Hi, we need a driving head for machines that tune radio filters. Each tuning screw has a locknut round it. The head has to loosen the nut, turn the screw, then lock the nut while the screw stays where it was set, all on one axis, with the bit running inside the nut socket. We expect to build 120 a year. Total cost should stay under 3,500 euros, bought units included. We're a small milling and turning shop with one fitter, and there's no budget for patterns, moulds or special motors.

The work is an M4 screw with a 2 mm hexagon recess and a nut 7 mm across flats. The screw stands 3 mm above its nut, on some products 4. Locking takes 1.6 N m on the nut and 0.9 N m on the screw. A cycle is 6 seconds, with full torque for up to a tenth of it. Neighbouring parts are close, so the first 18 mm above the lid must stay within 10.5 mm diameter. The setter wants to see the bit meet the screw, so at least 20 mm of it should show in front of the socket. Changing a bit mustn't need tools.

The spindle points down, and the head hangs on a 16 mm round bar parallel to it, with 65 mm of bar free. The host brings the spindle within 0.15 mm of the screw and feeds at up to 50 mm/s. If it feeds too deep, the head must warn it in time, and must stand 35 N on the socket and 12 N on the bit. Keep it under 4.5 kg and within 660 x 110 x 210 mm, plugs included. The cabinet has two 48 V servo channels, 80 W together, and 24 V inputs. The machine has an interlocked guard.

The designer's answer:

## What the screw and nut ask

Two outputs share one axis, and each must also give way along it. The bit shows 25 mm ahead of the socket. The socket needs some 4 mm of travel to press on the lid and 3.2 mm more when it first lands on top of the nut, so I give it 12 mm. The bit then needs 25 + 12 + 3.2 (nut) + 4 (screw) = 44.2 mm. It gets 45.

With full torque for a tenth of the cycle, the mean heating torque is √0.1 × 1.6 = 0.51 N m on the nut and √0.1 × 0.9 = 0.28 N m on the screw.

## Placing two drivers on one axis

| Choice | Option | Result |
|---|---|---|
| Second driver | Behind the first, through a hollow driver | Adds a 177 mm case to a 593 mm head: over 660. Also a special motor |
| | Beside the spindle | 62 (sensors and sockets) + 24 (half a block) + 34 (driver) = 120 mm wide: over 110 |
| | **Below the spindle** | Fits the height of 210 |
| Drive to the socket | Spur gears at 68.6 mm centres | The large gear is 86 mm across, on a 62 mm frame |
| | **Toothed belt, 24 to 40 teeth** | The large pulley is 42 mm over its flanges |

The inline driver turns the bit directly. The lower driver turns the socket through a jackshaft and belt. Both are standard 40 W servo screwdrivers of one series, which serves the price and fills the 80 W.

| Axis | Needed | Available |
|---|---|---|
| Bit | 0.9 N m, 0.28 mean | 1.1 peak, 0.3 rated |
| Socket | 1.6 N m, 0.51 mean | 2.5 peak, 0.72 rated |

The lower driver peaks at 1.6 N m. The belt raises that to 1.6 × 40/24 = 2.67, or about 2.5 after losses. Without the reduction there would be no margin. The belt carries 1.6 / 0.0191 = 84 N while locking.

## A sleeve that slides while it is driven

The hollow outer shaft runs in two dry plastic bushes, 47 mm apart over their outer faces. Its hexagon tail slides in the pulley hub, with 9 mm engaged at rest and more as it retreats. The hub has its own pair of 17 x 26 x 5 bearings, so belt pull stays off the sliding fit.

With 0.04 mm clearance in the bushes, the socket's mouth, 70 mm ahead, can move 0.02 + 0.04 × 70/47 = 0.08 mm to the side.

The sleeve spring is 1.2 mm wire at about 1.2 N/mm. It pushes with 10 N at rest and 24 N at full travel. Beyond that the end of the shaft's flats meets the hub, and the front bearing's flange passes the load to its block.

## Giving the bit 45 mm

One spring for the whole travel would need 45 mm behind the rear disc. There are 31 mm before the drive sleeve, so the head would grow, and the first touch would share a spring with the working force. I use two stages:

- For 25 mm, a light spring inside the hub gives 2.4 to 5.3 N.
- Its seat then picks up the rear disc, and a second spring gives 5.9 to 11.4 N over 20 mm.

The second spring must hold the disc still during the first stage. It has 5.9 N against 5.3 N: enough on paper, but within the tolerance of coil springs, so the pair is to be tested.

A cross pin in the 6 mm inner shaft slides in two slots of the drive sleeve. It carries the torque, and the slot ends are the stops. The 3 mm blade is the soft link: at 0.9 N m its 60 mm wind up by 0.9 × 0.060 / (80 GPa × 7.5 mm⁴) = 0.09 rad, about 5 degrees.

## One deck to line everything up

Three bearing blocks stand on dowels on a 10 mm deck. The driver plate closes its end, braced by two gussets. The lower driver and jackshaft share a cradle that slides 2 mm on the side plate. An upright key keeps it square, and a jack screw sets the belt.

The frame is about 1.5 kg of the 3.8 kg total. In steel it would add some 3 kg and break the mass limit, so it is aluminium.

A split clamp 46 mm long grips the bar with six M5 screws. At 2.5 N m each gives about 2.5 / (0.2 × 0.005) = 2,500 N. Slip torque is then roughly 2 × 0.15 × 15,000 × 0.008 = 36 N m, far above the driving torque.

## Materials and making at 120 a year

Patterns and moulds are ruled out, so the shapes suit bar, plate and bent sheet.

| Pieces | Material | Process and what it asks |
|---|---|---|
| Box, foot cap, deck, side plate, blocks, driver plate, gussets, cradle | 6061-T6 | Milled; flat outlines, rounded corners in the windows |
| Posts, centring ring | 6061-T6 | Turned |
| Socket, outer and inner shafts, hub, drive sleeve | 42CrMo4 | Turned, milled or broached, hardened where they slide or grip |
| Collar, jackshaft | 42CrMo4 | Turned; flats milled on the jackshaft |
| Discs | C45, nickel | Turned and drilled; steel for the sensors |
| Spacers | 303 | Turned |
| Thrust bush | Acetal | Turned; runs dry on the hub |
| Sensor and socket brackets | 304 | Laser cut and bent |
| Angle bracket | S235, painted | Laser cut and bent |
| Springs | Spring steel | Coiled |

Bought: drivers, bit, pulleys, belt, bearings, bushes, sensors, connectors and fasteners.

## Telling the host where the tools are

Four M5 inductive sensors watch the disc rims across 0.4 mm. They report the socket over the nut, the bit in its recess, and an overrun of either. The socket's overrun signal comes 1 mm before its stop. At 50 mm/s and a braking rate of 5 m/s², braking takes 0.25 mm, which leaves 15 ms for the signal.

No motor moves with a float, so no cable flexes inside the head. Driver leads run through two clips on the far side to panel sockets on a bracket beside the box. One has 8 pins and the other 9, so the host's plugs can't be swapped. The sensors share a third socket.

## Building it and getting back in

1. Deck onto box, then the front block with sleeve and front disc.
2. Sleeve spring, then the hub in its middle block.
3. Belt, cradle and side plate; set the tension.
4. Inner shaft with springs, rear disc, drive sleeve and rear block, as one bench-built unit.
5. Lower driver, bit, socket, driver plate, gussets, upper driver.
6. Sensors, leads and foot cap.

For a new bit, the operator unscrews the collar by hand, takes off the socket and pulls the bit from its magnet. A new belt is a long job: drivers, driver plate, side plate and cradle come off, and the spindle is lifted from its dowels. I accept that for a closed, standard belt.

## Check against the brief

| Target | Verdict |
|---|---|
| 3,500 euros, one fitter | Not costed; standard drivers, milled stock and no tooling serve it. Parts, outside work and fitting hours for 120 a year must be added up before release |
| 4.5 kg | Met on estimate, 3.8 kg |
| 660 x 110 x 210 mm | Met with the head's own plugs and leads, about 593 x 94 x 190; to be tested with the host's plugs |
| 10.5 mm diameter for 18 mm | Met, 9.5 mm for 21 mm |
| 20 mm of bit in view | Met, 25 mm |
| Screw up to 4 mm above nut | Met, 44.2 of 45 mm used |
| 1.6 and 0.9 N m, duty | Peaks met by the drivers. To be tested: belt, socket nose, and the bit driver's heating, since 0.28 of 0.3 N m leaves little for turning the screw; above 0.3 it needs the lower driver's 6.25:1 gear |
| 35 N and 12 N | Met; the springs take 24 and 11.4 N, the stops the other 11 and 0.6 N |
| 48 V, 80 W; 24 V inputs | Voltages met. Power not shown: the drivers are rated 2 x 40 W, but their supply is 2 x 48 V x 1 A = 96 W; the buyer must say whether the 80 W limits the motors' rating or the supply |
| 16 mm bar, 65 mm free | Met, 46 mm clamp in a 57 mm box |
| Bit change without tools | Met |
| 6 s cycle | Missed so far: the planned moves take 6.4 s. The turns use under a sixth of the drivers' speed and must be quickened, then tested |
| Warning at 50 mm/s | To be tested; 1 mm is little. I need the host's delay and braking rate; if 1 mm is too short for them, the sleeve needs more float, and past 0.8 mm extra so does the bit |
| Screw stays put during locking | Not with the bit driver held still: the blade's wind-up alone lets the screw turn about 5 degrees. The host must correct for that; to be tested |

Weak spots that stay open:

- **Lash and wind-up.** I estimate 13 degrees of lash between encoder and screw. The host must approach the setting from one side and allow for wind-up. It must also back both drivers off before lifting, or the bit may stay in the screw.
- **Grip under torque.** At 1.6 N m the sleeve's hexagon resists sliding with about 0.1 × 1.6 / 0.006 = 27 N, more than its spring gives. The nut has stopped travelling by then.
- **No side float.** The head relies on the host's 0.15 mm. The socket's 0.075 mm clearance a side and the sleeve's 0.08 mm of play only just take that up, so it must be tested.
- **Round bar.** It doesn't fix the head's angle. At 140 mm from bar to spindle, 0.06 degree already costs 0.15 mm, so the head must be aligned at fitting.
- **Recess sensor.** It is set for one screw height and must be moved for products at 4 mm, unless the buyer wants a second one.
- **Open belt and shafts.** They rely on the machine's guard; the buyer must confirm that it stays shut while the setter watches.

design.py (build123d, millimetres) builds the pieces and their assembly, and ends with product, the parts list, where each made piece names the folder of its shop programs. Its other words: bodies: what moves as one, the first standing still; joins: how the copies of a body hold; joints: a tree, each at 0 in the pose drawn; after: joints that move first; flexible: thin and springy; stops: copies that meet at the end of a range; couples: gears, screws, belts and cables; springs: their two ends; cables: drawn only; order: each copy with the way it comes from, and how far; show: about six seconds of the product at work; stands: false if it is held, hung or bolted down; mounted: what a wall, door or bench holds; part_of: the larger machine; in_place: wound, tied or threaded where it sits; yearly: how many are made in a year; spec: the ratings, loads, sizes and flows of such a product; drives: what moves each axis; tools: tool points with their payload. Part 1 of 3:

FILE: design.py
"""Coaxial screw-and-locknut driving head: one driver turns the bit, the other the nut socket round it."""

import math
from collections import namedtuple

from build123d import *


# Stations are those of the whole head: y runs along the spindle from the box's front face, z up from the foot, x toward the side plate.
UP, DOWN, REAR, FRONT, NEAR, FAR = (0, 0, 1), (0, 0, -1), (0, 1, 0), (0, -1, 0), (1, 0, 0), (-1, 0, 0)
SIDES = (-1, 1)
HALF = 31  # half the frame's width
AXIS_Z = 156  # the spindle
LEAD_IN = 0.3
SEAT_LEAD_IN = 0.5
RUNNING, SLIP, SLIDING = 0.04, 0.03, 0.1  # clearances, taken off the shaft: in a bought bush, on a pilot, in a hexagon that slides
END_PLAY = 0.2  # before a circlip

# Fasteners
PITCH = {3: 0.5, 4: 0.7, 5: 0.8}
CLEARANCE = {3: 3.4, 4: 4.5, 5: 5.5}
COUNTERBORE = {3: 6, 4: 7.5}
CAP_HEAD = {3: (5.5, 2.5), 4: (7, 3), 5: (8.5, 4)}  # ISO 4762: head, key
WASHER = {4: (4.3, 9, 0.8), 5: (5.3, 10, 1)}  # ISO 7089: bore, outside, thickness
SET_KEY = {3: 1.5, 4: 2, 5: 2.5}  # ISO 4026
SUNK_HEAD, COUNTERSINK = 6.72, 6.8  # ISO 10642 M3
DRILL_POINT = 0.3  # height of a 118 degree point, in diameters
DOWEL_D, DOWEL_L, LONG_DOWEL_L = 3, 10, 20  # the long ones are pressed in from below, and stay in the deck
DOWEL_TIGHT, DOWEL_SLIP, DOWEL_FREE = 2.98, 3.02, 3.1  # pressed; in what carries the spindle; where several faces of the frame meet
RELIEF = 0.3  # of a face that must not bear

# Belt drive, HTD 3M: 84 N in the belt when a nut is locked
BELT_PITCH, BELT_W, BELT_TEETH = 3, 9, 78
BELT_BACK, BELT_LAND = 0.8, 0.38  # outside and inside the pitch line
BELT_TOOTH = [(0.35, 1.15), (0.65, 0.94), (0.88, 0.55), (1.1, 0)]
BIG_TEETH, SMALL_TEETH = 40, 24
BIG_R, SMALL_R = (teeth * BELT_PITCH / (2 * math.pi) for teeth in (BIG_TEETH, SMALL_TEETH))
BELT_SPAN = BELT_PITCH * BELT_TEETH - math.pi * (BIG_R + SMALL_R)
CENTRES = (BELT_SPAN + math.sqrt(BELT_SPAN**2 - 8 * (BIG_R - SMALL_R) ** 2)) / 4
BELT_LEAN = math.asin((BIG_R - SMALL_R) / CENTRES)
BELT_RUN = CENTRES * math.cos(BELT_LEAN)
JACK_Z = AXIS_Z - round(CENTRES, 2)
PULLEY_Y, PULLEY_FLANGE, PULLEY_FACE = 89.5, 1.2, 10.3
PULLEY_W = PULLEY_FACE + 2 * PULLEY_FLANGE
BELT_Y = PULLEY_Y + PULLEY_W / 2
Pulley = namedtuple("Pulley", "teeth flanges flange_d hub_d hub_l bore screw")
BIG_PULLEY = Pulley(BIG_TEETH, 2, 42, 28, 7.5, 17, 5)
SMALL_PULLEY = Pulley(SMALL_TEETH, 1, 26, 16, 7.5, 8, 4)  # open on the hub's side, where it slides into the belt

# Flanged ball bearings
Bearing = namedtuple("Bearing", "bore d w flange_d flange_w")
HUB_BEARING = Bearing(17, 26, 5, 28, 1.1)  # F6803
SLEEVE_BEARING = Bearing(15, 24, 5, 26, 1.1)  # F6802
JACK_BEARING = Bearing(8, 19, 6, 22, 1.5)  # F698
JOURNAL_GRIP, HOUSING_GRIP, SEAT_PLAY = 0.005, 0.01, 0.012  # k5; M7; H7 or g6: each bearing has one tight ring and one that slides
RING_UNDER = 0.004  # an inner ring's bore, in the middle of its ISO 492 tolerance
PAIR_PLAY = 0.3  # the spacer between a pair's inner rings holds their flanges that much clear of the housing, which leaves room for the rings' ISO 492 width tolerance
HUB_SEAT, JACK_SEAT = (size.bore + JOURNAL_GRIP for size in (HUB_BEARING, JACK_BEARING))
HUB_HOUSING, JACK_HOUSING = (size.d + SEAT_PLAY for size in (HUB_BEARING, JACK_BEARING))
DRIVE_SEAT, DRIVE_HOUSING = SLEEVE_BEARING.bore - SEAT_PLAY, SLEEVE_BEARING.d - HOUSING_GRIP

# Bushes that run dry, in H7 seats
Bush = namedtuple("Bush", "bore d l flange_d flange_t lead")
GUIDE_BUSH = Bush(15, 17, 17, 23, 1, 0.8)
INNER_BUSH = Bush(6, 8, 10, 0, 0, 0.6)
SEAT_BUSH = Bush(6, 8, 10, 12, 1, 0.5)

# Deck and side plate
DECK_TOP, DECK_T, DECK_END = 127, 10, 246
DECK_Z, EDGE_Z = DECK_TOP - DECK_T, DECK_TOP - DECK_T / 2
PLATE_T, PLATE_Z = 5, 53
PLATE_X = HALF - PLATE_T
REBATE_Y0, REBATE_Y1, REBATE_GAP = 25, 182, 0.5  # the side plate lies in a rebate of the deck
DECK_WINDOWS = [(20, 89, 103, 4), (15, 128, 169, 6), (21, 196, 233, 4)]  # half width, from, to, corner
PLATE_OUTLINE = [(0, PLATE_Z), (74, PLATE_Z, 6), (102, 68, 8), (123, 68, 2), (125, 77, 6), (141, 86, 20), (179, 101, 3), (REBATE_Y1 - REBATE_GAP, DECK_Z), (REBATE_Y1 - REBATE_GAP, DECK_TOP),
                 (REBATE_Y0 + REBATE_GAP, DECK_TOP), (REBATE_Y0 + REBATE_GAP, DECK_Z - REBATE_GAP, 1.5), (0, DECK_Z - REBATE_GAP)]
PLATE_PORTS = [(73.5, 86.5, 20), (125.5, 100, 11)]  # y, z, diameter
PLATE_BOX_SCREWS = [(8.5, 108), (8.5, 60), (49.5, 110), (49.5, 86), (49.5, 62)]
PLATE_BOX_DOWELS = [(49.5, 98), (49.5, 74)]
PLATE_DECK_SCREWS = [(y, EDGE_Z) for y in (32, 94.5, 148.5, 173.5)]
PLATE_DECK_DOWELS = [(y, EDGE_Z) for y in (140, 163.5)]
PLATE_SPARES = [(8.5, 95), (33.5, 95), (46, 56.5)]  # M3 for accessories

# Mounting box and foot cap: a split clamp for the host's 16 mm shaft
BOX_DEPTH, LIP_T, LIP_TOP = 57, 3, DECK_TOP - RELIEF  # the lip lies low, so that the front block stands on the deck alone
WINDOW_HALF, WINDOW_Z0, WINDOW_Z1, WINDOW_R = 21, 36, 102, 8.5
CLAMP_X, CLAMP_Z, CLAMP_D, CLAMP_GAP, CLAMP_L, CLAMP_STEP = 11, 16, 16, 2, 46, 2
CLAMP_HALF = HALF - CLAMP_X
BOX_Z, BOX_BEVEL_Z = CLAMP_Z + CLAMP_GAP / 2, 33
CAP_TOP, CAP_T, RIB_HALF, RIB_R = CLAMP_Z - CLAMP_GAP / 2, 8, 9.5, 5
CAP_Z = CAP_TOP - CAP_T
CLAMP_SCREW_YS, CLAMP_SCREW_HALF = (7, 23, 39), 15
CLAMP_SCREWS = [(CLAMP_X + side * CLAMP_SCREW_HALF, y) for side in SIDES for y in CLAMP_SCREW_YS]
LIP_SCREW_XS, LIP_DOWEL_XS = (-26.5, 0, 26.5), (-13, 13)
DECK_SCREWS, DECK_SPARE = [(side * 20, 45) for side in SIDES], (22, 36.5)
FLOOR_HOLE, FLOOR_HOLE_D = (0, 12), 4  # through the window's floor
HEAD_SINK = 4.5  # depth of an M4 counterbore

# Blocks
FOOT_HALF, FOOT_TOP, FOOT_SCREW_X, BLOCK_DOWEL_X = 24, 141, 19, 9
FRONT_Y0, FRONT_Y1, FRONT_HALF, FRONT_TOP, FRONT_R, NOSE_Z = -15, 30, 13, 171, 4, 143
FRONT_SCREW_YS = (7, 22)
MIDDLE_Y0, MIDDLE_Y1, MIDDLE_HALF, MIDDLE_TOP, MIDDLE_BEVEL = 69, 87, 15, 176, 6
REAR_Y0, REAR_Y1, REAR_R = 172, 184, 14
MIDDLE_Y, REAR_Y = (MIDDLE_Y0 + MIDDLE_Y1) / 2, (REAR_Y0 + REAR_Y1) / 2
BLOCK_YS = (*FRONT_SCREW_YS, MIDDLE_Y, REAR_Y)  # screws in the deck; all but the first have dowels beside them

# Driver plate and gussets
MOUNT_T, MOUNT_TOP = 12, 184
MOUNT_HOLE, SPIGOT_L = 25, 11  # H7, for the centring ring's spigot
MOUNT_Y1, MOUNT_Y = DECK_END + MOUNT_T, DECK_END + MOUNT_T / 2
MOUNT_Z, LEG_X, LEG_Z, LEG_HOLE_ZS = 110, 21, 76, (80, 91)  # a leg hangs down beside the offset driver
MOUNT_SCREW_X, MOUNT_DOWEL_X = 10, 21
GUSSET_T, GUSSET_TOE, GUSSET_TOP = 6, 193, 183
GUSSET_X, MOUNT_HALF = HALF - GUSSET_T / 2, 27  # the plate lies in a rebate of each gusset
GUSSET_OUTLINE = [(GUSSET_TOE, DECK_TOP), (MOUNT_Y1, DECK_TOP), (MOUNT_Y1, GUSSET_TOP, 3), (235, GUSSET_TOP, 4), (GUSSET_TOE, 133, 2)]
GUSSET_WINDOW = [(204, 139, 2), (238, 139, 2), (238, 175, 2)]
GUSSET_FOOT_YS, GUSSET_SIDE_ZS = (204, 232), (146, 171)
GUSSET_NOTCH_W, SMALL_SINK = 6.5, 3.5
RING_D, RING_T, RING_SCREW, RING_Y0, RING_BOSS_D = 40, 5, 11, 230, 20
RING_BORE = 16
RING_SCREWS = [(a * RING_SCREW, b * RING_SCREW) for a in SIDES for b in SIDES]

# Drivers and their posts
POST_X, POST_D, POST_L = 21, 9, 40
POST_BORE, POST_SEAT, POST_SINK, POST_SPIGOT = 4.3, 6, 2, 1.8
POST_Y = MOUNT_Y1 - POST_SINK
DRIVER_Y, DRIVER_SHIFT = MOUNT_Y1 + POST_L, 99  # the inline driver's flange; the offset driver stands further forward
DRIVER_PILOT, DRIVER_FLANGE_T, DRIVER_EAR_R, DRIVER_L, DRIVER_D, DRIVER_WAIST = 22, 6, 4.5, 177, 34, 30.5
DRIVER_NOSE, HOLDER_NOSE, HOLDER_D, SPINDLE_D = 50, 55, 14, 12
DRIVER_WELL_D, DRIVER_WELL = 22, 8
SHANK_AF, SHANK_D, SHANK_L, HOLDER_AF, HOLDER_DEPTH = 6.34, 7.2, 20.5, 6.39, 21  # the hexagon of an ISO 1173 6.3 shank, and its holder
HOLDER_Y = DRIVER_Y - HOLDER_NOSE
OFFSET_TURN = 40  # of the offset driver's flange
Driver = namedtuple("Driver", "y z turn posts")
INLINE, OFFSET = DRIVERS = [Driver(y, z, turn, [(side * POST_X * math.cos(math.radians(turn)), z + side * POST_X * math.sin(math.radians(turn))) for side in SIDES])
                            for y, z, turn in ((DRIVER_Y, AXIS_Z, 0), (DRIVER_Y - DRIVER_SHIFT, JACK_Z, OFFSET_TURN))]

# Drive cradle
CRADLE_Y0, BOSS_Y0, BOSS_Y1 = 72, 105, 124
CRADLE_Y1 = MOUNT_Y1 - DRIVER_SHIFT
CRADLE_PLATE_Y = CRADLE_Y1 - MOUNT_T
CRADLE_TOP, RAIL_Z, RAIL_X, BOSS_X = 115, 103, 20, -15
EAR_X, EAR_TOP, EAR_Y = -39, 128, CRADLE_Y1 - MOUNT_T / 2  # an ear reaches up to the deck's far edge and takes the driver's overhang
CRADLE_OUTLINE = [(PLATE_X, CRADLE_TOP), (14, CRADLE_TOP, 2), (-12, 99, 10), (-HALF, 90, 8.5), (-HALF, EAR_TOP), (EAR_X, EAR_TOP, 2), (EAR_X, 82, 10), (-19, 65, 8), (10, 73, 10), (PLATE_X, 90)]
CRADLE_SCREW_YS, CRADLE_PIN_Y, CRADLE_SCREW_Z, CRADLE_TRAVEL, CRADLE_SINK = (77.5, 107.5), 92.5, 110, 2, 3
TENSION_SCREW = (21.5, 106)
KEY_Y, KEY_Z = 115, 102.5  # an upright key keeps the cradle square while it slides
KEY_W, KEY_L, KEY_SEAT, KEY_GROOVE = 5, 20, 3, 2.3  # DIN 6885 A 5 x 5 x 20
KEY_TIGHT, KEY_FREE = 4.98, 5.04  # P9 in the cradle, D10 in the side plate

# Sleeve: socket, collar, outer shaft, front disc
SLEEVE_FLOAT = 12
SOCKET_Y, SOCKET_D, SOCKET_CONE_Y, SOCKET_BODY_Y, SOCKET_BODY_D = -86, 9.5, -65, -60, 21
NUT_AF, NUT_DEPTH, NUT_BEVEL = 7.15, 3.5, 0.8  # ISO 4032 M4 nut
COLLAR_Y0, COLLAR_Y1, COLLAR_D = -50, -37, 26
COLLAR_THREAD, COLLAR_PITCH, THREAD_RELIEF = 20, 1, 2.5
SHAFT_Y0, SHAFT_Y1, PILOT_Y, FLANGE_Y0, FLANGE_Y1, FLANGE_D = -54, 75, -46, -42, -40, 18
SHAFT_D, TAIL_D = 15, 12
SHAFT_BORE, SHAFT_AF, NOSE_WAY_D, NOSE_WAY_Y = 7.8, 11, 8.3, 0
BIT_BUSH_D, BIT_BUSH_L, BIT_BUSH_Y, BIT_BUSH_OVER = 6, 6, -66, 0.02  # sold that much over its H7 seat
SOCKET_BORE, NUT_WAY, NUT_ROOM, TAIL_ROOM = 5.8, 7, 4.5, 3
FRONT_DISC_D, REAR_DISC_D, DISC_T, DISC_HOLE, DISC_HOLES, DISC_PCD = 52, 46, 2, 5, 10, 31
FRONT_DISC_Y, FRONT_HUB_D, FRONT_HUB_L = FRONT_Y1 + GUIDE_BUSH.flange_t, 22, 6.5
REAR_DISC_Y, REAR_HUB_D, REAR_HUB_L = 132, 16, 4
FLAT_DEPTH, FLAT_W = 0.7, 3.2  # flats under set screws; the front disc's screw stands between its flat's walls, which hold the shaft when the disc strikes its stop

# Pulley hub
HUB_Y0, HUB_Y1, HUB_HEAD_D, HUB_TAIL_D = 66, 131, 19, 15.8
HUB_BORE, HUB_HEX_L = 12.8, 15
HUB_SHOULDER = MIDDLE_Y0 - HUB_BEARING.flange_w
SPACER_Y, SPACER_D = MIDDLE_Y1 + HUB_BEARING.flange_w + PAIR_PLAY, 19.5
HUB_CLIP_Y = PULLEY_Y + PULLEY_W + BIG_PULLEY.hub_l + END_PLAY
HUB_SCREW_Y, HUB_FLAT_W = PULLEY_Y + PULLEY_W + BIG_PULLEY.hub_l / 2, 6
SHAFT_FLATS_Y = HUB_Y0 - SLEEVE_FLOAT  # the flats' end is the sleeve's stop
Circlip = namedtuple("Circlip", "t lug back hole lug_w groove gap slot")  # DIN 471
HUB_CLIP = Circlip(1, 3.8, 2.3, 1.7, 3.4, 16.2, 3.3, 1.1)
DRIVE_CLIP = Circlip(1, 3.6, 2.2, 1.7, 3.4, 14.3, 3.3, 1.1)
JACK_CLIP = Circlip(0.8, 3.2, 1.5, 1.2, 2.4, 7.6, 1.8, 0.9)

# Bit and inner shaft. The bit gives way 45 in all: alone by its reach beyond the socket, and then with the rear disc by the sleeve's float, the nut and the screw above it
BIT_Y, BIT_D = -111, 3
BIT_FLOAT, DISC_FLOAT = SOCKET_Y - BIT_Y, 20
BIT_TIP_AF, BIT_TIP_L, BIT_POINT, BIT_RUN_OUT = 1.99, 4, 0.3, 8  # for the recess of an ISO 4026 M4 screw; the flats run out in a radius
BIT_SHANK_AF, BIT_SHANK_D, BIT_SHANK_L, BIT_HOLDER_AF, BIT_HOLDER_L = 3.96, 4.5, 10, 4.04, 8  # ISO 1173 C 4 in D 4
BIT_L, MAGNET_D, MAGNET_L, MAGNET_SEAT = 75, 3, 6, 3.1
BIT_END = BIT_Y + BIT_L
INNER_Y0, INNER_Y1, INNER_D = BIT_END - BIT_HOLDER_L, 193, INNER_BUSH.bore - RUNNING
STOP_PIN_D, STOP_PIN_L, STOP_PIN_WALL, STOP_PIN_Y = 2, 10, 0.4, 89  # ISO 8752, before the reach spring's seat
REACH_SPRING_Y, BIT_SPRING_Y = STOP_PIN_Y + STOP_PIN_D / 2 + SEAT_BUSH.flange_t, REAR_DISC_Y + REAR_HUB_L + DISC_T

# Thrust bush: it carries the rear disc, rests on the hub's tail and guides both of the bit's springs
THRUST_Y0 = REACH_SPRING_Y - SEAT_BUSH.flange_t + SEAT_BUSH.l + BIT_FLOAT  # here the spring's seat picks it up
THRUST_Y1, THRUST_D, THRUST_GRIP, THRUST_BORE = 152, 9, 0.06, 6.1

# Drive sleeve: one bearing at its head, the driver's holder at its tail, and two slots in which the inner shaft's cross pin slides
DRIVE_Y0, DRIVE_HEAD_D, DRIVE_D, DRIVE_SEAT_Y = 169, 17.5, 14.5, 187
DRIVE_SHOULDER, DRIVE_CLIP_Y = REAR_Y0 - SLEEVE_BEARING.flange_w, REAR_Y1 + 0.5 + END_PLAY
POCKET_D, POCKET_Y, DRIVE_BORE, DRIVE_FLOOR = 11.6, 176, 6.5, INNER_Y1 + BIT_FLOAT + DISC_FLOAT + 1
CROSS_PIN_D, CROSS_PIN_L, CROSS_PIN_Y, CROSS_PIN_TIGHT, SLOT_W = 2.5, 14, 189, 2.48, 2.6  # ISO 8734; the slots' ends are the bit's stops
SLOT_Y, SLOT_L = CROSS_PIN_Y + (BIT_FLOAT + DISC_FLOAT) / 2, BIT_FLOAT + DISC_FLOAT + CROSS_PIN_D

# Jackshaft
JACK_Y0, JACK_SHOULDER_D, JACK_FLAT_R = PULLEY_Y - SMALL_PULLEY.hub_l, 11, 3
JACK_SHOULDER, JACK_BACK = BOSS_Y0 - JACK_BEARING.flange_w, BOSS_Y1 + JACK_BEARING.flange_w + PAIR_PLAY
JACK_CLIP_Y, JACK_NECK_Y, JACK_HOLDER_Y = JACK_BACK + END_PLAY, 129, HOLDER_Y - DRIVER_SHIFT

# Spacers, each against inner rings only
Spacer = namedtuple("Spacer", "bore d y0 y1")
HUB_SPACER = Spacer(HUB_BEARING.bore + 0.1, SPACER_D, HUB_SHOULDER + HUB_BEARING.w, SPACER_Y - HUB_BEARING.w)
PULLEY_SPACER = Spacer(HUB_BEARING.bore + 0.1, SPACER_D, SPACER_Y, PULLEY_Y)
DRIVE_SPACER = Spacer(SLEEVE_BEARING.bore + 0.1, DRIVE_HEAD_D, DRIVE_SHOULDER + SLEEVE_BEARING.w, DRIVE_CLIP_Y - END_PLAY)
JACK_SPACER = Spacer(JACK_BEARING.bore + 0.1, JACK_SHOULDER_D, JACK_SHOULDER + JACK_BEARING.w, JACK_BACK - JACK_BEARING.w)

# Springs: 10 to 25 N on the sleeve; on the bit 2.4 to 5.4 N over its reach, and 6 to 12 N beyond
Spring = namedtuple("Spring", "wire outer coils free fitted")
SLEEVE_SPRING_Y = FRONT_DISC_Y + FRONT_HUB_L + DISC_T
SLEEVE_SPRING = Spring(1.2, 15, 6.5, 34.5, HUB_Y0 - SLEEVE_SPRING_Y)
REACH_SPRING = Spring(0.6, 9.6, 15, 60, HUB_Y1 - REACH_SPRING_Y)  # inside the hub
BIT_SPRING = Spring(0.8, 11, 14, 59.5, POCKET_Y - BIT_SPRING_Y)

# Brackets on the far side
ANGLE_T, ANGLE_Y0, ANGLE_Y1, ANGLE_TOP, ANGLE_Z, ANGLE_X = 3, 79, 109, 190, 131, -15.5
ANGLE_SCREW_YS, ANGLE_HOLE_YS, ANGLE_HOLE_Z, ANGLE_TAB_Y = (84, 97), (83, 95), 186, 102  # the rear top hole keeps two thicknesses from the bend
SENSOR_T, SENSOR_W, SENSOR_TILT, SENSOR_BEND_Z, SENSOR_TAB, SENSOR_SCREW = 2, 16, 30, 129, 15, 4
SENSOR_D, SENSOR_L, SENSOR_GAP, SENSOR_HOLE, SENSOR_NUT_AF, SENSOR_NUT_T = 5, 26, 0.4, 5.3, 8, 2.5
BRACKET_YS, ARM_END, ARM_EDGE, ARM_SLOT_Y, ARM_SLOT_TRAVEL = (28, 130), 33, 2.5, 19.5, 15  # the sensors are set along a slot in each bracket's arm
SEATED = 4  # the sleeve's float with the socket over the nut
OVER_NUT, ENGAGED, OVERRUN = 3, 7.3, 19  # floats at which a rim faces its sensor, which is on within 2 of there: socket over the nut, bit in the recess, bit near its stop
SLEEVE_OVERRUN = OVER_NUT + 2 * SENSOR_D  # likewise, sleeve near its stop; flush sensors stand two diameters apart
SENSORS = [(y - DISC_T / 2 + at, d / 2 + SENSOR_GAP)  # station, and its face's distance from the spindle
           for y, d, at in ((SLEEVE_SPRING_Y, FRONT_DISC_D, OVER_NUT), (BIT_SPRING_Y, REAR_DISC_D, ENGAGED), (BIT_SPRING_Y, REAR_DISC_D, OVERRUN), (SLEEVE_SPRING_Y, FRONT_DISC_D, SLEEVE_OVERRUN))]
SENSOR_HOLE_AT = (AXIS_Z - SENSOR_BEND_Z) * math.cos(math.radians(SENSOR_TILT)) - HALF * math.sin(math.radians(SENSOR_TILT))  # along the tab from the bend's corner
SENSOR_TAB_R = HALF * math.cos(math.radians(SENSOR_TILT)) + (AXIS_Z - SENSOR_BEND_Z) * math.sin(math.radians(SENSOR_TILT))  # from the spindle
SHELF_T, SHELF_Z, SHELF_X, SHELF_Y0, SHELF_Y1, SHELF_TOP = 2, 48, -62, 24, 100, 96
SHELF_SCREWS = [(46, 90), (46, 76)]
SOCKET_X, SOCKET_YS, PANEL_THREAD, PANEL_HOLE, PANEL_BOOT = -49, (36, 62, 88), 16, 16.2, 18  # GX16 sockets
LEAD_D, SENSOR_LEAD_D, LEAD_TILT, PLUG_L, PLUG_REACH = 5, 2.5, 40, 15, 24
CLIP_T, CLIP_W, CLIP_LEG, CLIP_END, CLIP_BEND, CLIP_GAP = 1.2, 10, 8, 5, 1, 0.2
CLIP_D, CLIP_YS = 2 * LEAD_D, (192, 115)  # each holds both drivers' leads, one above the other
CLIP_X, CLIP_REACH = -HALF - 2 * CLIP_T - CLIP_GAP, CLIP_D / 2 + CLIP_LEG
TAG_T, TAG_BARREL, TAG_NECK, TAG_L = 0.75, 3.3, 7, 17

# Origins of the frame's pieces
BOX_AT, CAP_AT, DECK_AT, PLATE_AT = Vector(0, 0, DECK_Z), Vector(CLAMP_X, 0, CLAMP_Z), Vector(0, LIP_T, DECK_TOP), Vector(HALF, 0, DECK_TOP)
FRONT_AT, MIDDLE_AT, REAR_AT, MOUNT_AT = (Vector(0, y, AXIS_Z) for y in (FRONT_Y0, MIDDLE_Y0, REAR_Y0, DECK_END))
GUSSET_AT = {side: Vector(side * GUSSET_X, MOUNT_Y1, DECK_TOP) for side in SIDES}
CRADLE_AT, ANGLE_AT, SHELF_AT = Vector(0, CRADLE_Y1, JACK_Z), Vector(-HALF, ANGLE_Y0, DECK_Z), Vector(-HALF, SHELF_Y0, SHELF_Z)

# A row of like holes: what makes them, their size, the way in, their mouths, their depth, and the depth of a counterbore
Holes = namedtuple("Holes", "kind d way at depth through sunk", defaults=(True, 0))


def pairs(x, ys, z):
    return [(side * x, y, z) for y in ys for side in SIDES]


def on_side(x, spots):
    return [(x, y, z) for y, z in spots]


def block_holes(screw_ys, dowel_y):
    return [Holes("counterbore", 4, DOWN, pairs(FOOT_SCREW_X, screw_ys, FOOT_TOP), FOOT_TOP - DECK_TOP, sunk=HEAD_SINK),
            Holes("ream", DOWEL_SLIP, UP, pairs(BLOCK_DOWEL_X, [dowel_y], DECK_TOP), 5.5, False)]


def gusset_holes(side):
    return [Holes("countersink", 3, (-side, 0, 0), [(side * HALF, MOUNT_Y, z) for z in GUSSET_SIDE_ZS], HALF - MOUNT_HALF),
            Holes("tap", 3, UP, [(side * GUSSET_X, y, DECK_TOP) for y in GUSSET_FOOT_YS], 6.5, False)]


BOX_HOLES = [Holes("countersink", 3, REAR, [(x, 0, EDGE_Z) for x in LIP_SCREW_XS], LIP_T),
             Holes("drill", DOWEL_FREE, REAR, [(x, 0, EDGE_Z) for x in LIP_DOWEL_XS], LIP_T),
             Holes("tap", 4, DOWN, [(x, y, DECK_Z) for x, y in DECK_SCREWS], 8, False),
             Holes("drill", FLOOR_HOLE_D, UP, [(*FLOOR_HOLE, BOX_Z)], WINDOW_Z0 - BOX_Z),
             Holes("tap", 3, FAR, on_side(PLATE_X, PLATE_BOX_SCREWS), 6, False),
             Holes("ream", DOWEL_TIGHT, FAR, on_side(PLATE_X, PLATE_BOX_DOWELS), 5.5, False),
             Holes("tap", 5, UP, [(x, y, BOX_Z) for x, y in CLAMP_SCREWS], 10.5, False),
             Holes("tap", 4, NEAR, on_side(-HALF, SHELF_SCREWS), HALF - WINDOW_HALF)]
CAP_HOLES = [Holes("drill", CLEARANCE[5], UP, [(x, y, CAP_Z) for x, y in CLAMP_SCREWS], CAP_T)]
DECK_HOLES = [Holes("counterbore", 4, DOWN, [(x, y, DECK_TOP) for x, y in DECK_SCREWS], DECK_T, sunk=HEAD_SINK),
              Holes("tap", 3, DOWN, [(*DECK_SPARE, DECK_TOP)], DECK_T),
              Holes("tap", 4, DOWN, pairs(FOOT_SCREW_X, BLOCK_YS, DECK_TOP), DECK_T),
              Holes("ream", DOWEL_TIGHT, DOWN, pairs(BLOCK_DOWEL_X, BLOCK_YS[1:], DECK_TOP), DECK_T),
              Holes("tap", 5, DOWN, [(*TENSION_SCREW, DECK_TOP)], DECK_T),
              Holes("drill", CLEARANCE[3], DOWN, pairs(GUSSET_X, GUSSET_FOOT_YS, DECK_TOP), DECK_T),
              Holes("tap", 3, REAR, [(x, LIP_T, EDGE_Z) for x in LIP_SCREW_XS], 8, False),
              Holes("ream", DOWEL_TIGHT, REAR, [(x, LIP_T, EDGE_Z) for x in LIP_DOWEL_XS], 7.5, False),
              Holes("tap", 4, FRONT, pairs(MOUNT_SCREW_X, [DECK_END], EDGE_Z), 8.5, False),
              Holes("ream", DOWEL_TIGHT, FRONT, pairs(MOUNT_DOWEL_X, [DECK_END], EDGE_Z), 5.5, False),
              Holes("tap", 3, FAR, on_side(PLATE_X, PLATE_DECK_SCREWS[:1] + PLATE_DECK_SCREWS[2:]), 6, False),
              Holes("tap", 3, FAR, on_side(PLATE_X, PLATE_DECK_SCREWS[1:2]), PLATE_X - DECK_WINDOWS[0][0]),
              Holes("ream", DOWEL_TIGHT, FAR, on_side(PLATE_X, PLATE_DECK_DOWELS), 5.5, False),
              Holes("tap", 3, NEAR, [(-HALF, y + side * SENSOR_SCREW, EDGE_Z) for y in BRACKET_YS for side in SIDES] + [(-HALF, y, EDGE_Z) for y in ANGLE_SCREW_YS], 6, False),
              Holes("tap", 4, NEAR, [(-HALF, y, EDGE_Z) for y in CLIP_YS], 6, False),
              Holes("tap", 5, NEAR, [(-HALF, EAR_Y, EDGE_Z)], 8.5, False)]
PLATE_HOLES = [Holes("countersink", 3, FAR, on_side(HALF, PLATE_BOX_SCREWS + PLATE_DECK_SCREWS), PLATE_T),
               Holes("drill", DOWEL_FREE, FAR, on_side(HALF, PLATE_BOX_DOWELS + PLATE_DECK_DOWELS), PLATE_T),
               Holes("tap", 3, FAR, on_side(HALF, PLATE_SPARES), PLATE_T)]
PLATE_SLOTS = [*[(y, width, depth) for y in CRADLE_SCREW_YS for width, depth in ((COUNTERBORE[3], CRADLE_SINK), (CLEARANCE[3], PLATE_T))], (CRADLE_PIN_Y, DOWEL_FREE, PLATE_T)]
FRONT_HOLES, MIDDLE_HOLES, REAR_HOLES = block_holes(FRONT_SCREW_YS, FRONT_SCREW_YS[1]), block_holes([MIDDLE_Y], MIDDLE_Y), block_holes([REAR_Y], REAR_Y)
MOUNT_HOLES = [Holes("counterbore", 4, FRONT, pairs(MOUNT_SCREW_X, [MOUNT_Y1], EDGE_Z), MOUNT_T, sunk=HEAD_SINK),
               Holes("ream", DOWEL_SLIP, FRONT, pairs(MOUNT_DOWEL_X, [MOUNT_Y1], EDGE_Z), MOUNT_T),
               Holes("tap", 3, FRONT, [(x, MOUNT_Y1, AXIS_Z + z) for x, z in RING_SCREWS], MOUNT_T),
               Holes("tap", 4, FRONT, pairs(POST_X, [POST_Y], AXIS_Z), MOUNT_T - POST_SINK),
               Holes("drill", CLEARANCE[3], FRONT, [((HALF + LEG_X) / 2, MOUNT_Y1, z) for z in LEG_HOLE_ZS], MOUNT_T),
               *[Holes("tap", 3, (-side, 0, 0), [(side * MOUNT_HALF, MOUNT_Y, z) for z in GUSSET_SIDE_ZS], 7, False) for side in SIDES]]
CRADLE_HOLES = [Holes("tap", 4, FRONT, [(x, POST_Y - DRIVER_SHIFT, z) for x, z in OFFSET.posts], MOUNT_T - POST_SINK),
                Holes("tap", 3, FAR, [(PLATE_X, CRADLE_SCREW_YS[0], CRADLE_SCREW_Z)], PLATE_X - RAIL_X),
                Holes("tap", 3, FAR, [(PLATE_X, CRADLE_SCREW_YS[1], CRADLE_SCREW_Z)], 7, False),
                Holes("ream", DOWEL_TIGHT, FAR, [(PLATE_X, CRADLE_PIN_Y, CRADLE_SCREW_Z)], PLATE_X - RAIL_X)]
RING_HOLES = [Holes("counterbore", 3, UP, [(x, y, DECK_END - RING_T - RING_Y0) for x, y in RING_SCREWS], RING_T, sunk=3.2)]

BOX_OUTLINE = [(HALF, BOX_Z), (HALF, LIP_TOP), (-HALF, LIP_TOP), (-HALF, BOX_BEVEL_Z, 4), (CLAMP_X - CLAMP_HALF, BOX_Z)]
BOX_WINDOW = [(x * WINDOW_HALF, z, WINDOW_R) for x, z in ((-1, WINDOW_Z0), (1, WINDOW_Z0), (1, WINDOW_Z1), (-1, WINDOW_Z1))]
CAP_OUTLINE = [(CLAMP_X + x, *rest) for x, *rest in [(-CLAMP_HALF, CAP_TOP), (-CLAMP_HALF, CAP_Z), (-RIB_HALF, CAP_Z), (-RIB_HALF, 0, RIB_R), (RIB_HALF, 0, RIB_R), (RIB_HALF, CAP_Z), (CLAMP_HALF, CAP_Z), (CLAMP_HALF, CAP_TOP)]]
MOUNT_OUTLINE = [(-HALF, MOUNT_Z, 2), (LEG_X, MOUNT_Z, 10), (LEG_X, LEG_Z, 2), (HALF, LEG_Z, 3),
                 *[(side * x, *rest) for side in (1, -1) for x, *rest in [(HALF, DECK_TOP - RELIEF), (MOUNT_HALF, DECK_TOP - RELIEF), (MOUNT_HALF, MOUNT_TOP, 2)][::side]]]


def block_outline(half, *crown):
    """Across a block: its feet, and a body of that half width under the crown's corners."""
    right = [(FOOT_HALF, DECK_TOP), (FOOT_HALF, FOOT_TOP), (half, FOOT_TOP), *crown]
    return right + [(-x, *rest) for x, *rest in right[::-1] if x]


FRONT_OUTLINE = block_outline(FRONT_HALF, (FRONT_HALF, FRONT_TOP, FRONT_R))
MIDDLE_OUTLINE = block_outline(MIDDLE_HALF, (MIDDLE_HALF, MIDDLE_TOP - MIDDLE_BEVEL), (MIDDLE_HALF - MIDDLE_BEVEL, MIDDLE_TOP))
REAR_OUTLINE = block_outline(REAR_R, (REAR_R, AXIS_Z))


def stepped(start, steps, inside=False, lead=LEAD_IN):
    """(diameter, z) along a turned face, z from the station start. A step is (diameter, end station), or (diameter, end station, diameter there) for a cone; corners that stand out get a lead-in."""
    way, points, y = -1 if inside else 1, [], start
    for k, (d, end, *cone) in enumerate(steps):
        last = cone[0] if cone else d
        before = k == 0 or way * (d - steps[k - 1][-1 if len(steps[k - 1]) > 2 else 0]) > 2.5 * lead
        after = k == len(steps) - 1 or way * (last - steps[k + 1][0]) > 2.5 * lead
        points += [(d - way * 2 * lead, y), (d, y + lead)] if before and not cone else [(d, y)]
        points += [(last, end - lead), (last - way * 2 * lead, end)] if after and not cone else [(last, end)]
        y = end
    return [(round(d, 3), round(y - start, 3)) for k, (d, y) in enumerate(points) if k == 0 or (d, y) != points[k - 1]]


def drill_point(d0, d1, y):
    """The step of a bore that a drill's point leaves, from d0 at the station y to d1."""
    return d0, y + DRILL_POINT * abs(d1 - d0), d1


def blind(bore):
    """Closes a bore's far end flat."""
    return bore[:-2] + [(bore[-2][0], bore[-1][1]), (0, bore[-1][1])]


BIT_OUT = stepped(BIT_Y, [(BIT_TIP_AF - 2 * BIT_POINT, BIT_Y + BIT_D / 4, BIT_D - RUNNING), (BIT_D - RUNNING, BIT_END - BIT_SHANK_L - 1), (BIT_D - RUNNING, BIT_END - BIT_SHANK_L, BIT_SHANK_D), (BIT_SHANK_D, BIT_END)])
SOCKET_OUT = stepped(SOCKET_Y, [(SOCKET_D, SOCKET_CONE_Y), (12, SOCKET_BODY_Y, SOCKET_BODY_D), (SOCKET_BODY_D, COLLAR_Y0 - 0.5), (COLLAR_THREAD, FLANGE_Y0)], lead=0.2)
SOCKET_IN = stepped(SOCKET_Y, [(NUT_WAY + 2 * NUT_BEVEL, SOCKET_Y + NUT_BEVEL, NUT_WAY), (NUT_WAY, SOCKET_Y + NUT_ROOM), drill_point(NUT_WAY, SOCKET_BORE, SOCKET_Y + NUT_ROOM), (SOCKET_BORE, BIT_BUSH_Y),
                               (BIT_BUSH_D, BIT_BUSH_Y + BIT_BUSH_L), drill_point(BIT_BUSH_D, SHAFT_BORE, BIT_BUSH_Y + BIT_BUSH_L), (SHAFT_BORE, SHAFT_Y0 - TAIL_ROOM),
                               drill_point(SHAFT_BORE, SHAFT_AF, SHAFT_Y0 - TAIL_ROOM), (SHAFT_AF, PILOT_Y), (SHAFT_D, FLANGE_Y0)], True, 0.2)
COLLAR_OUT = stepped(COLLAR_Y0, [(COLLAR_D, COLLAR_Y1)], lead=0.8)
COLLAR_IN = stepped(COLLAR_Y0, [(COLLAR_THREAD, FLANGE_Y1), (SHAFT_D + 0.3, COLLAR_Y1)], True)
SHAFT_OUT = stepped(SHAFT_Y0, [(TAIL_D - SLIP, PILOT_Y + 0.5), (SHAFT_D - SLIP, FLANGE_Y0), (FLANGE_D, FLANGE_Y1), (SHAFT_D - RUNNING, FRONT_DISC_Y), (TAIL_D - SLIP, SHAFT_Y1)])
SHAFT_IN = stepped(SHAFT_Y0, [(NOSE_WAY_D, NOSE_WAY_Y), (SHAFT_BORE, SHAFT_Y1 - INNER_BUSH.l), (INNER_BUSH.d, SHAFT_Y1)], True)
THRUST_BUSH_OUT = stepped(THRUST_Y0, [(SEAT_BUSH.d, HUB_Y1), (HUB_TAIL_D, REAR_DISC_Y), (THRUST_D + THRUST_GRIP, BIT_SPRING_Y), (THRUST_D + THRUST_GRIP, BIT_SPRING_Y + 1, THRUST_D - SLIDING), (THRUST_D - SLIDING, THRUST_Y1)], lead=0.2)
THRUST_BUSH_IN = stepped(THRUST_Y0, [(THRUST_BORE, THRUST_Y1)], True, 0.2)
FRONT_DISC_OUT, FRONT_DISC_IN = stepped(0, [(FRONT_HUB_D, FRONT_HUB_L), (FRONT_DISC_D, FRONT_HUB_L + DISC_T)]), stepped(0, [(TAIL_D, FRONT_HUB_L + DISC_T)], True)
REAR_DISC_OUT, REAR_DISC_IN = stepped(0, [(REAR_HUB_D, REAR_HUB_L), (REAR_DISC_D, REAR_HUB_L + DISC_T)]), stepped(0, [(THRUST_D, REAR_HUB_L + DISC_T)], True)
HUB_OUT = stepped(HUB_Y0, [(HUB_HEAD_D, HUB_SHOULDER), (HUB_SEAT, SPACER_Y), (HUB_BEARING.bore - 0.02, HUB_CLIP_Y + 2.5), (HUB_TAIL_D, HUB_Y1)])
HUB_IN = stepped(HUB_Y0, [(SHAFT_AF, HUB_Y0 + HUB_HEX_L), drill_point(SHAFT_AF, HUB_BORE, HUB_Y0 + HUB_HEX_L), (HUB_BORE, HUB_Y1)], True, 0.2)
INNER_OUT = stepped(INNER_Y0, [(INNER_D, INNER_Y1)], lead=0.2)
INNER_IN = blind(stepped(INNER_Y0, [(BIT_HOLDER_AF - RUNNING, BIT_END + 1), (MAGNET_SEAT, BIT_END + MAGNET_L)], True, 0.2))
DRIVE_OUT = stepped(DRIVE_Y0, [(DRIVE_HEAD_D, DRIVE_SHOULDER), (DRIVE_SEAT, DRIVE_SEAT_Y), (DRIVE_SEAT, DRIVE_SEAT_Y + 0.7, DRIVE_D), (DRIVE_D, HOLDER_Y - 0.5), (SHANK_D, HOLDER_Y + SHANK_L)])
DRIVE_IN = stepped(DRIVE_Y0, [(POCKET_D, POCKET_Y), (INNER_BUSH.d, POCKET_Y + INNER_BUSH.l), (INNER_BUSH.d - 0.2, POCKET_Y + INNER_BUSH.l + 0.7),
                              (DRIVE_BORE, DRIVE_FLOOR, DRIVE_BORE), (0, DRIVE_FLOOR, 0)], True)
JACK_OUT = stepped(JACK_Y0, [(JACK_BEARING.bore - 0.02, PULLEY_Y + PULLEY_W), (JACK_SHOULDER_D, JACK_SHOULDER), (JACK_SEAT, JACK_NECK_Y - 0.7), (JACK_SEAT, JACK_NECK_Y, SHANK_D), (SHANK_D, JACK_HOLDER_Y + SHANK_L)])
POST_OUT = stepped(-POST_SPIGOT, [(POST_SEAT - 2 * SLIP, 0), (POST_D, POST_L)])
POST_IN = stepped(-POST_SPIGOT, [(POST_BORE, POST_L)], True, 0.2)
RING_OUT = stepped(RING_Y0, [(RING_BOSS_D, DECK_END - RING_T), (RING_D, DECK_END), (MOUNT_HOLE - SLIP, DECK_END + SPIGOT_L)], lead=SEAT_LEAD_IN)
RING_IN = stepped(RING_Y0, [(RING_BORE, DRIVER_Y - DRIVER_NOSE - 0.5), (DRIVER_PILOT, DECK_END + SPIGOT_L)], True, SEAT_LEAD_IN)

# Hexagons: across flats, from, to. Flats: turn about the axis, distance from it, from, to. Grooves: diameter, from, to. All in the piece's own z.
SOCKET_HEXES = [(NUT_AF, 0, NUT_DEPTH), (SHAFT_AF + SLIP, SHAFT_Y0 - 1 - SOCKET_Y, PILOT_Y - SOCKET_Y)]
SOCKET_RELIEF = (COLLAR_THREAD - 1.6, COLLAR_Y0 - 0.5 - SOCKET_Y, COLLAR_Y0 - 0.5 + THREAD_RELIEF - SOCKET_Y)
COLLAR_RELIEF = (COLLAR_THREAD + 0.4, FLANGE_Y1 - THREAD_RELIEF - COLLAR_Y0, FLANGE_Y1 - COLLAR_Y0)
SHAFT_HEXES = [(SHAFT_AF - SLIP, 0, PILOT_Y + 0.5 - SHAFT_Y0), (SHAFT_AF - SLIDING, SHAFT_FLATS_Y - SHAFT_Y0, SHAFT_Y1 - SHAFT_Y0)]
FRONT_SCREW_Y = FRONT_DISC_Y + FRONT_HUB_L / 2
SHAFT_FLATS = [(0, TAIL_D / 2 - FLAT_DEPTH, FRONT_SCREW_Y - FLAT_W / 2 - SHAFT_Y0, FRONT_SCREW_Y + FLAT_W / 2 - SHAFT_Y0)]
HUB_HEX = (SHAFT_AF + SLIP, 0, HUB_HEX_L + 1)
HUB_FLATS = [(turn, HUB_BEARING.bore / 2 - FLAT_DEPTH, HUB_SCREW_Y - HUB_FLAT_W / 2 - HUB_Y0, HUB_SCREW_Y + HUB_FLAT_W / 2 - HUB_Y0) for turn in (0, 90)]
HUB_GROOVE = (HUB_CLIP.groove, HUB_CLIP_Y - HUB_Y0, HUB_CLIP_Y + HUB_CLIP.slot - HUB_Y0)
INNER_SOCKET = (BIT_HOLDER_AF, 0, BIT_HOLDER_L + 0.3)
DRIVE_HEX = (SHANK_AF, HOLDER_Y - 0.5 - DRIVE_Y0, HOLDER_Y + SHANK_L - DRIVE_Y0)
DRIVE_GROOVE = (DRIVE_CLIP.groove, DRIVE_CLIP_Y - DRIVE_Y0, DRIVE_CLIP_Y + DRIVE_CLIP.slot - DRIVE_Y0)
JACK_HEX = (SHANK_AF, JACK_HOLDER_Y - 0.5 - JACK_Y0, JACK_HOLDER_Y + SHANK_L - JACK_Y0)
JACK_FLATS = [(turn, JACK_FLAT_R, 0, SMALL_PULLEY.hub_l) for turn in (0, -90)]
JACK_GROOVE = (JACK_CLIP.groove, JACK_CLIP_Y - JACK_Y0, JACK_CLIP_Y + JACK_CLIP.slot - JACK_Y0)
FRONT_DISC_HOLES = [Holes("tap", 3, FAR, [(FRONT_HUB_D / 2, 0, FRONT_HUB_L / 2)], (FRONT_HUB_D - TAIL_D) / 2 + 0.6)]
INNER_HOLES = [Holes(kind, d, FRONT, [(0, INNER_D / 2, y - INNER_Y0)], INNER_D) for kind, d, y in (("drill", STOP_PIN_D, STOP_PIN_Y), ("ream", CROSS_PIN_TIGHT, CROSS_PIN_Y))]
ON_END = (Align.CENTER, Align.CENTER, Align.MIN)


def across(y, origin):
    """The plane of (x, z) at the station y, for a piece with that origin."""
    return Plane(Vector(0, y, 0) - origin, x_dir=NEAR, z_dir=FRONT)


def beside(x, origin):
    """The plane of (y, z)."""
    return Plane(Vector(x, 0, 0) - origin, x_dir=REAR, z_dir=NEAR)


def level(z, origin):
    """The plane of (x, y)."""
    return Plane(Vector(0, 0, z) - origin, x_dir=NEAR, z_dir=UP)


def outline(corners):
    """A sketch through corners (u, v) or (u, v, radius)."""
    area = sum(a[0] * b[1] - a[1] * b[0] for a, b in zip(corners, corners[1:] + corners[:1]))
    with BuildSketch(mode=Mode.PRIVATE) as sketch:
        Polygon(*[c[:2] for c in corners[:: 1 if area > 0 else -1]], align=None)
        for u, v, *radius in corners:
            if radius:
                fillet(sketch.vertices().sort_by_distance((u, v, 0))[0], radius[0])
    return sketch.sketch


def slot(length, width, turn=0):
    """A sketch with round ends, that long over all."""
    with BuildSketch(mode=Mode.PRIVATE) as sketch:
        SlotOverall(length, width, rotation=turn)
    return sketch.sketch


def span(u0, u1, v0, v1, *radius):
    """The corners of a rectangle."""
    return [(u0, v0, *radius), (u1, v0, *radius), (u1, v1, *radius), (u0, v1, *radius)]


def half_section(outside, inside=()):
    """The sketch that a turned piece is revolved from."""
    if not inside:
        inside = [(0, outside[0][1]), (0, outside[-1][1])]
    elif inside[-1][0] == 0:
        inside = [*inside, (0, outside[-1][1])]
    return Plane.XZ * outline([(d / 2, z) for d, z in [*outside, *inside[::-1]]])


def hole_section(row):
    """(diameter, depth) down one hole of a row; a blind hole ends in the drill's point."""
    if row.kind == "counterbore":
        return [(COUNTERBORE[row.d], 0), (COUNTERBORE[row.d], row.sunk), (CLEARANCE[row.d], row.sunk), (CLEARANCE[row.d], row.depth)]
    if row.kind == "countersink":
        return [(COUNTERSINK, 0), (CLEARANCE[row.d], (COUNTERSINK - CLEARANCE[row.d]) / 2), (CLEARANCE[row.d], row.depth)]
    mouth = [(row.d + 2 * LEAD_IN, 0), (row.d, LEAD_IN)] if row.kind == "ream" else [(row.d, 0)]
    if row.through:
        return [*mouth, (row.d, row.depth)]
    core, depth = pilot(row)
    return [*mouth, (row.d, row.depth), (core, row.depth), (core, depth), (0, depth + DRILL_POINT * core)]


def pilot(row):
    """The drill that goes ahead of a tap or reamer, and its depth."""
    if row.kind == "tap":
        return round(row.d - PITCH[row.d], 1), row.depth + 2 * PITCH[row.d]
    return round(row.d - 0.2, 1), row.depth + 0.7


def cut_holes(rows, origin=Vector()):
    for row in rows:
        wall = hole_section(row)
        section = outline([(0, 0), *[(d / 2, z) for d, z in wall]] + ([(0, wall[-1][1])] if row.through else []))
        with Locations(*[Plane(Vector(at) - origin, z_dir=row.way) for at in row.at]):
            add(Solid.revolve((Plane.XZ * section).face(), 360, Axis.Z), mode=Mode.SUBTRACT)


def cut_seat(d, y0, y1, front=True):
    """A bore along the piece's y axis, with a lead-in at its rear end and, as a rule, at its front end."""
    wall = [(r / 2, y0 + y) for r, y in stepped(0, [(d, y1 - y0)], True, SEAT_LEAD_IN)]
    wall = wall if front else [(d / 2, y0), *wall[2:]]
    revolve(outline([(0, y0), *wall, (0, y1)]), Axis.Y, mode=Mode.SUBTRACT)


def hexagon(af):
    """Corners of a hexagon, the first toward +x."""
    return [(af / math.sqrt(3) * math.cos(math.radians(a)), af / math.sqrt(3) * math.sin(math.radians(a))) for a in range(0, 360, 60)]


def cut_hexagon_bore(af, z0, z1):
    extrude(Plane.XY.offset(z0) * outline(hexagon(af)), z1 - z0, dir=UP, mode=Mode.SUBTRACT)


def cut_flats(flats):
    for turn, r, z0, z1 in flats:
        with Locations(Rot(0, 0, turn) * Pos(r, 0, z0)):
            Box(r, 4 * r, z1 - z0, align=(Align.MIN, Align.CENTER, Align.MIN), mode=Mode.SUBTRACT)


def six_flats(af, z0, z1):
    return [(turn, af / 2, z0, z1) for turn in range(30, 360, 60)]


def cut_groove(d, z0, z1, to):
    revolve(Plane.XZ * outline(span(d / 2, to / 2, z0, z1)), Axis.Z, mode=Mode.SUBTRACT)


def angle_section(t, first, second, angle):
    """A bent sheet seen along its bend: the outer corner at the origin, the first leg down -v, the second turned by angle toward -u; the inner radius is t."""
    a = math.radians(angle)
    way, inward = (-math.sin(a), math.cos(a)), (-math.cos(a), -math.sin(a))
    end = (second * way[0], second * way[1])
    return outline([(0, -first), (0, 0, 2 * t), end, (end[0] + t * inward[0], end[1] + t * inward[1]), (-t, -t * math.tan(a / 2), t), (-t, -first)])


# The frame


def make_mounting_box():
    with BuildPart() as box:
        with BuildSketch(across(0, BOX_AT)):
            add(outline(BOX_OUTLINE))
            add(outline(BOX_WINDOW), mode=Mode.SUBTRACT)
            add(outline(span(PLATE_X, HALF, PLATE_Z, DECK_Z)), mode=Mode.SUBTRACT)  # seat of the side plate
            with Locations((CLAMP_X, CLAMP_Z)):
                Circle(CLAMP_D / 2, mode=Mode.SUBTRACT)
        extrude(amount=BOX_DEPTH, dir=REAR)
        with BuildSketch(beside(0, BOX_AT)):
            add(outline(span(LIP_T, BOX_DEPTH, DECK_Z, DECK_TOP)))  # seat of the deck
            add(outline(span(CLAMP_L, BOX_DEPTH, BOX_Z, BOX_Z + CLAMP_STEP)))
        extrude(amount=HALF, both=True, mode=Mode.SUBTRACT)
        cut_holes(BOX_HOLES, BOX_AT)
    return box.part


def make_foot_cap():
    with BuildPart() as cap:
        with BuildSketch(across(0, CAP_AT)):
            add(outline(CAP_OUTLINE))
            with Locations((CLAMP_X, CLAMP_Z)):
                Circle(CLAMP_D / 2, mode=Mode.SUBTRACT)
        extrude(amount=CLAMP_L, dir=REAR)
        cut_holes(CAP_HOLES, CAP_AT)
    return cap.part

def make_deck():
    with BuildPart() as deck:
        with BuildSketch(level(DECK_Z, DECK_AT)):
            add(outline(span(-HALF, HALF, LIP_T, DECK_END)))
            add(outline(span(PLATE_X, HALF, REBATE_Y0, REBATE_Y1)), mode=Mode.SUBTRACT)
            for half, y0, y1, radius in DECK_WINDOWS:
                add(outline(span(-half, half, y0, y1, radius)), mode=Mode.SUBTRACT)
        extrude(amount=DECK_T, dir=UP)
        with BuildSketch(level(DECK_Z, DECK_AT)):  # open pockets for the gussets' screws
            with Locations(*[(side * (GUSSET_X + GUSSET_NOTCH_W / 2), y) for side in SIDES for y in GUSSET_FOOT_YS]):
                SlotCenterToCenter(GUSSET_NOTCH_W, GUSSET_NOTCH_W)
        extrude(amount=SMALL_SINK, dir=UP, mode=Mode.SUBTRACT)
        cut_holes(DECK_HOLES, DECK_AT)
    return deck.part


def keyway(width, travel=0):
    return Pos(KEY_Y, KEY_Z) * slot(KEY_L + SLIDING + travel, width, 90)


def make_side_plate():
    with BuildPart() as plate:
        with BuildSketch(beside(HALF, PLATE_AT)):
            add(outline(PLATE_OUTLINE))
            for y, z, d in PLATE_PORTS:
                with Locations((y, z)):
                    Circle(d / 2, mode=Mode.SUBTRACT)
        extrude(amount=PLATE_T, dir=FAR)
        for y, width, depth in PLATE_SLOTS:  # the cradle slides here to tension the belt
            with BuildSketch(beside(HALF, PLATE_AT)):
                with Locations((y, CRADLE_SCREW_Z)):
                    SlotCenterToCenter(CRADLE_TRAVEL, width, rotation=90)
            extrude(amount=depth, dir=FAR, mode=Mode.SUBTRACT)
        extrude(beside(PLATE_X, PLATE_AT) * keyway(KEY_FREE, CRADLE_TRAVEL), KEY_GROOVE, dir=NEAR, mode=Mode.SUBTRACT)
        cut_holes(PLATE_HOLES, PLATE_AT)
    return plate.part


def make_front_block():
    with BuildPart() as block:
        extrude(across(FRONT_Y0, FRONT_AT) * outline(FRONT_OUTLINE), FRONT_Y1 - FRONT_Y0, dir=REAR)
        extrude(across(FRONT_Y0, FRONT_AT) * outline(span(-FOOT_HALF, FOOT_HALF, DECK_TOP, NOSE_Z)), -FRONT_Y0, dir=REAR, mode=Mode.SUBTRACT)  # the nose overhangs the box
        cut_seat(GUIDE_BUSH.d, 0, FRONT_Y1 - FRONT_Y0)
        cut_holes(FRONT_HOLES, FRONT_AT)
    return block.part


def make_middle_block():
    with BuildPart() as block:
        extrude(across(MIDDLE_Y0, MIDDLE_AT) * outline(MIDDLE_OUTLINE), MIDDLE_Y1 - MIDDLE_Y0, dir=REAR)
        cut_seat(HUB_HOUSING, 0, MIDDLE_Y1 - MIDDLE_Y0)
        cut_holes(MIDDLE_HOLES, MIDDLE_AT)
    return block.part


def rear_section():
    with BuildSketch(mode=Mode.PRIVATE) as section:
        add(outline(REAR_OUTLINE))
        with Locations((0, AXIS_Z)):
            Circle(REAR_R)
    return section.sketch


def make_rear_block():
    with BuildPart() as block:
        extrude(across(REAR_Y0, REAR_AT) * rear_section(), REAR_Y1 - REAR_Y0, dir=REAR)
        cut_seat(DRIVE_HOUSING, 0, REAR_Y1 - REAR_Y0)
        cut_holes(REAR_HOLES, REAR_AT)
    return block.part


def make_driver_plate():
    with BuildPart() as plate:
        extrude(across(DECK_END, MOUNT_AT) * outline(MOUNT_OUTLINE), MOUNT_T, dir=REAR)
        cut_seat(MOUNT_HOLE, 0, MOUNT_T)
        with BuildSketch(across(MOUNT_Y1, MOUNT_AT)):  # seats of the posts
            with Locations(*INLINE.posts):
                Circle(POST_SEAT / 2)
        extrude(amount=POST_SINK, dir=FRONT, mode=Mode.SUBTRACT)
        cut_holes(MOUNT_HOLES, MOUNT_AT)
    return plate.part


def gusset(side):
    with BuildPart() as web:
        with BuildSketch(beside(side * GUSSET_X, GUSSET_AT[side])):
            add(outline(GUSSET_OUTLINE))
            add(outline(GUSSET_WINDOW), mode=Mode.SUBTRACT)
        extrude(amount=GUSSET_T / 2, both=True)
        with BuildSketch(beside(0, GUSSET_AT[side])):  # seat of the driver plate
            add(outline(span(DECK_END, MOUNT_Y1, DECK_TOP, GUSSET_TOP)))
        extrude(amount=MOUNT_HALF, both=True, mode=Mode.SUBTRACT)
        cut_holes(gusset_holes(side), GUSSET_AT[side])
    return web.part


def make_near_gusset():
    return gusset(1)


def make_far_gusset():
    return mirror(gusset(1), about=Plane.YZ)


def make_drive_cradle():
    with BuildPart() as cradle:
        extrude(across(BOSS_Y0, CRADLE_AT) * outline(CRADLE_OUTLINE), CRADLE_Y1 - BOSS_Y0, dir=REAR)
        extrude(across(CRADLE_Y0, CRADLE_AT) * outline(span(RAIL_X, PLATE_X, RAIL_Z, CRADLE_TOP)), BOSS_Y0 - CRADLE_Y0, dir=REAR)
        with BuildSketch(level(EAR_TOP, CRADLE_AT)):
            add(outline(span(EAR_X, RAIL_X, BOSS_Y1, CRADLE_PLATE_Y)))  # bay for the driver's bit holder
            add(outline(span(EAR_X, BOSS_X, BOSS_Y0, BOSS_Y1)))
        extrude(amount=EAR_TOP, dir=DOWN, mode=Mode.SUBTRACT)
        with BuildSketch(beside(-HALF, CRADLE_AT)):
            with Locations((EAR_Y, EDGE_Z)):
                SlotCenterToCenter(CRADLE_TRAVEL, CLEARANCE[5], rotation=90)
        extrude(amount=-HALF - EAR_X, dir=FAR, mode=Mode.SUBTRACT)
        cut_seat(JACK_HOUSING, BOSS_Y0 - CRADLE_Y1, BOSS_Y1 - CRADLE_Y1)
        cut_seat(DRIVER_PILOT, -MOUNT_T, 0, front=False)
        with BuildSketch(across(CRADLE_Y1, CRADLE_AT)):  # seats of the posts
            with Locations(*OFFSET.posts):
                Circle(POST_SEAT / 2)
        extrude(amount=POST_SINK, dir=FRONT, mode=Mode.SUBTRACT)
        extrude(beside(PLATE_X, CRADLE_AT) * keyway(KEY_TIGHT), KEY_SEAT, dir=FAR, mode=Mode.SUBTRACT)
        cut_holes(CRADLE_HOLES, CRADLE_AT)
    return cradle.part


def make_centring_ring():
    with BuildPart() as ring:
        revolve(half_section(RING_OUT, RING_IN), Axis.Z)
        cut_holes(RING_HOLES)
    return ring.part


def make_post():
    with BuildPart() as post:
        revolve(half_section(POST_OUT, POST_IN), Axis.Z)
    return post.part


def make_angle_bracket():
    with BuildPart() as bracket:
        corner = Plane(Vector(-HALF - ANGLE_T, ANGLE_Y1, ANGLE_Z) - ANGLE_AT, x_dir=FAR, z_dir=DOWN)
        extrude(corner * angle_section(ANGLE_T, ANGLE_Y1 - ANGLE_Y0, ANGLE_X + HALF + ANGLE_T, 90), ANGLE_TOP - ANGLE_Z, dir=UP)
        extrude(beside(-HALF, ANGLE_AT) * outline([(ANGLE_Y0, DECK_Z, 2), (ANGLE_TAB_Y, DECK_Z, 2), (ANGLE_TAB_Y, ANGLE_Z), (ANGLE_Y0, ANGLE_Z)]), ANGLE_T, dir=FAR)
        top = bracket.edges().group_by(Axis.Z)[-1]
        fillet([top.sort_by(Axis.Y)[0], top.sort_by(Axis.X)[-1]], 2)
        cut_holes([Holes("drill", CLEARANCE[3], FAR, [(-HALF, y, EDGE_Z) for y in ANGLE_SCREW_YS] + [(-HALF, y, ANGLE_HOLE_Z) for y in ANGLE_HOLE_YS], ANGLE_T)], ANGLE_AT)
    return bracket.part
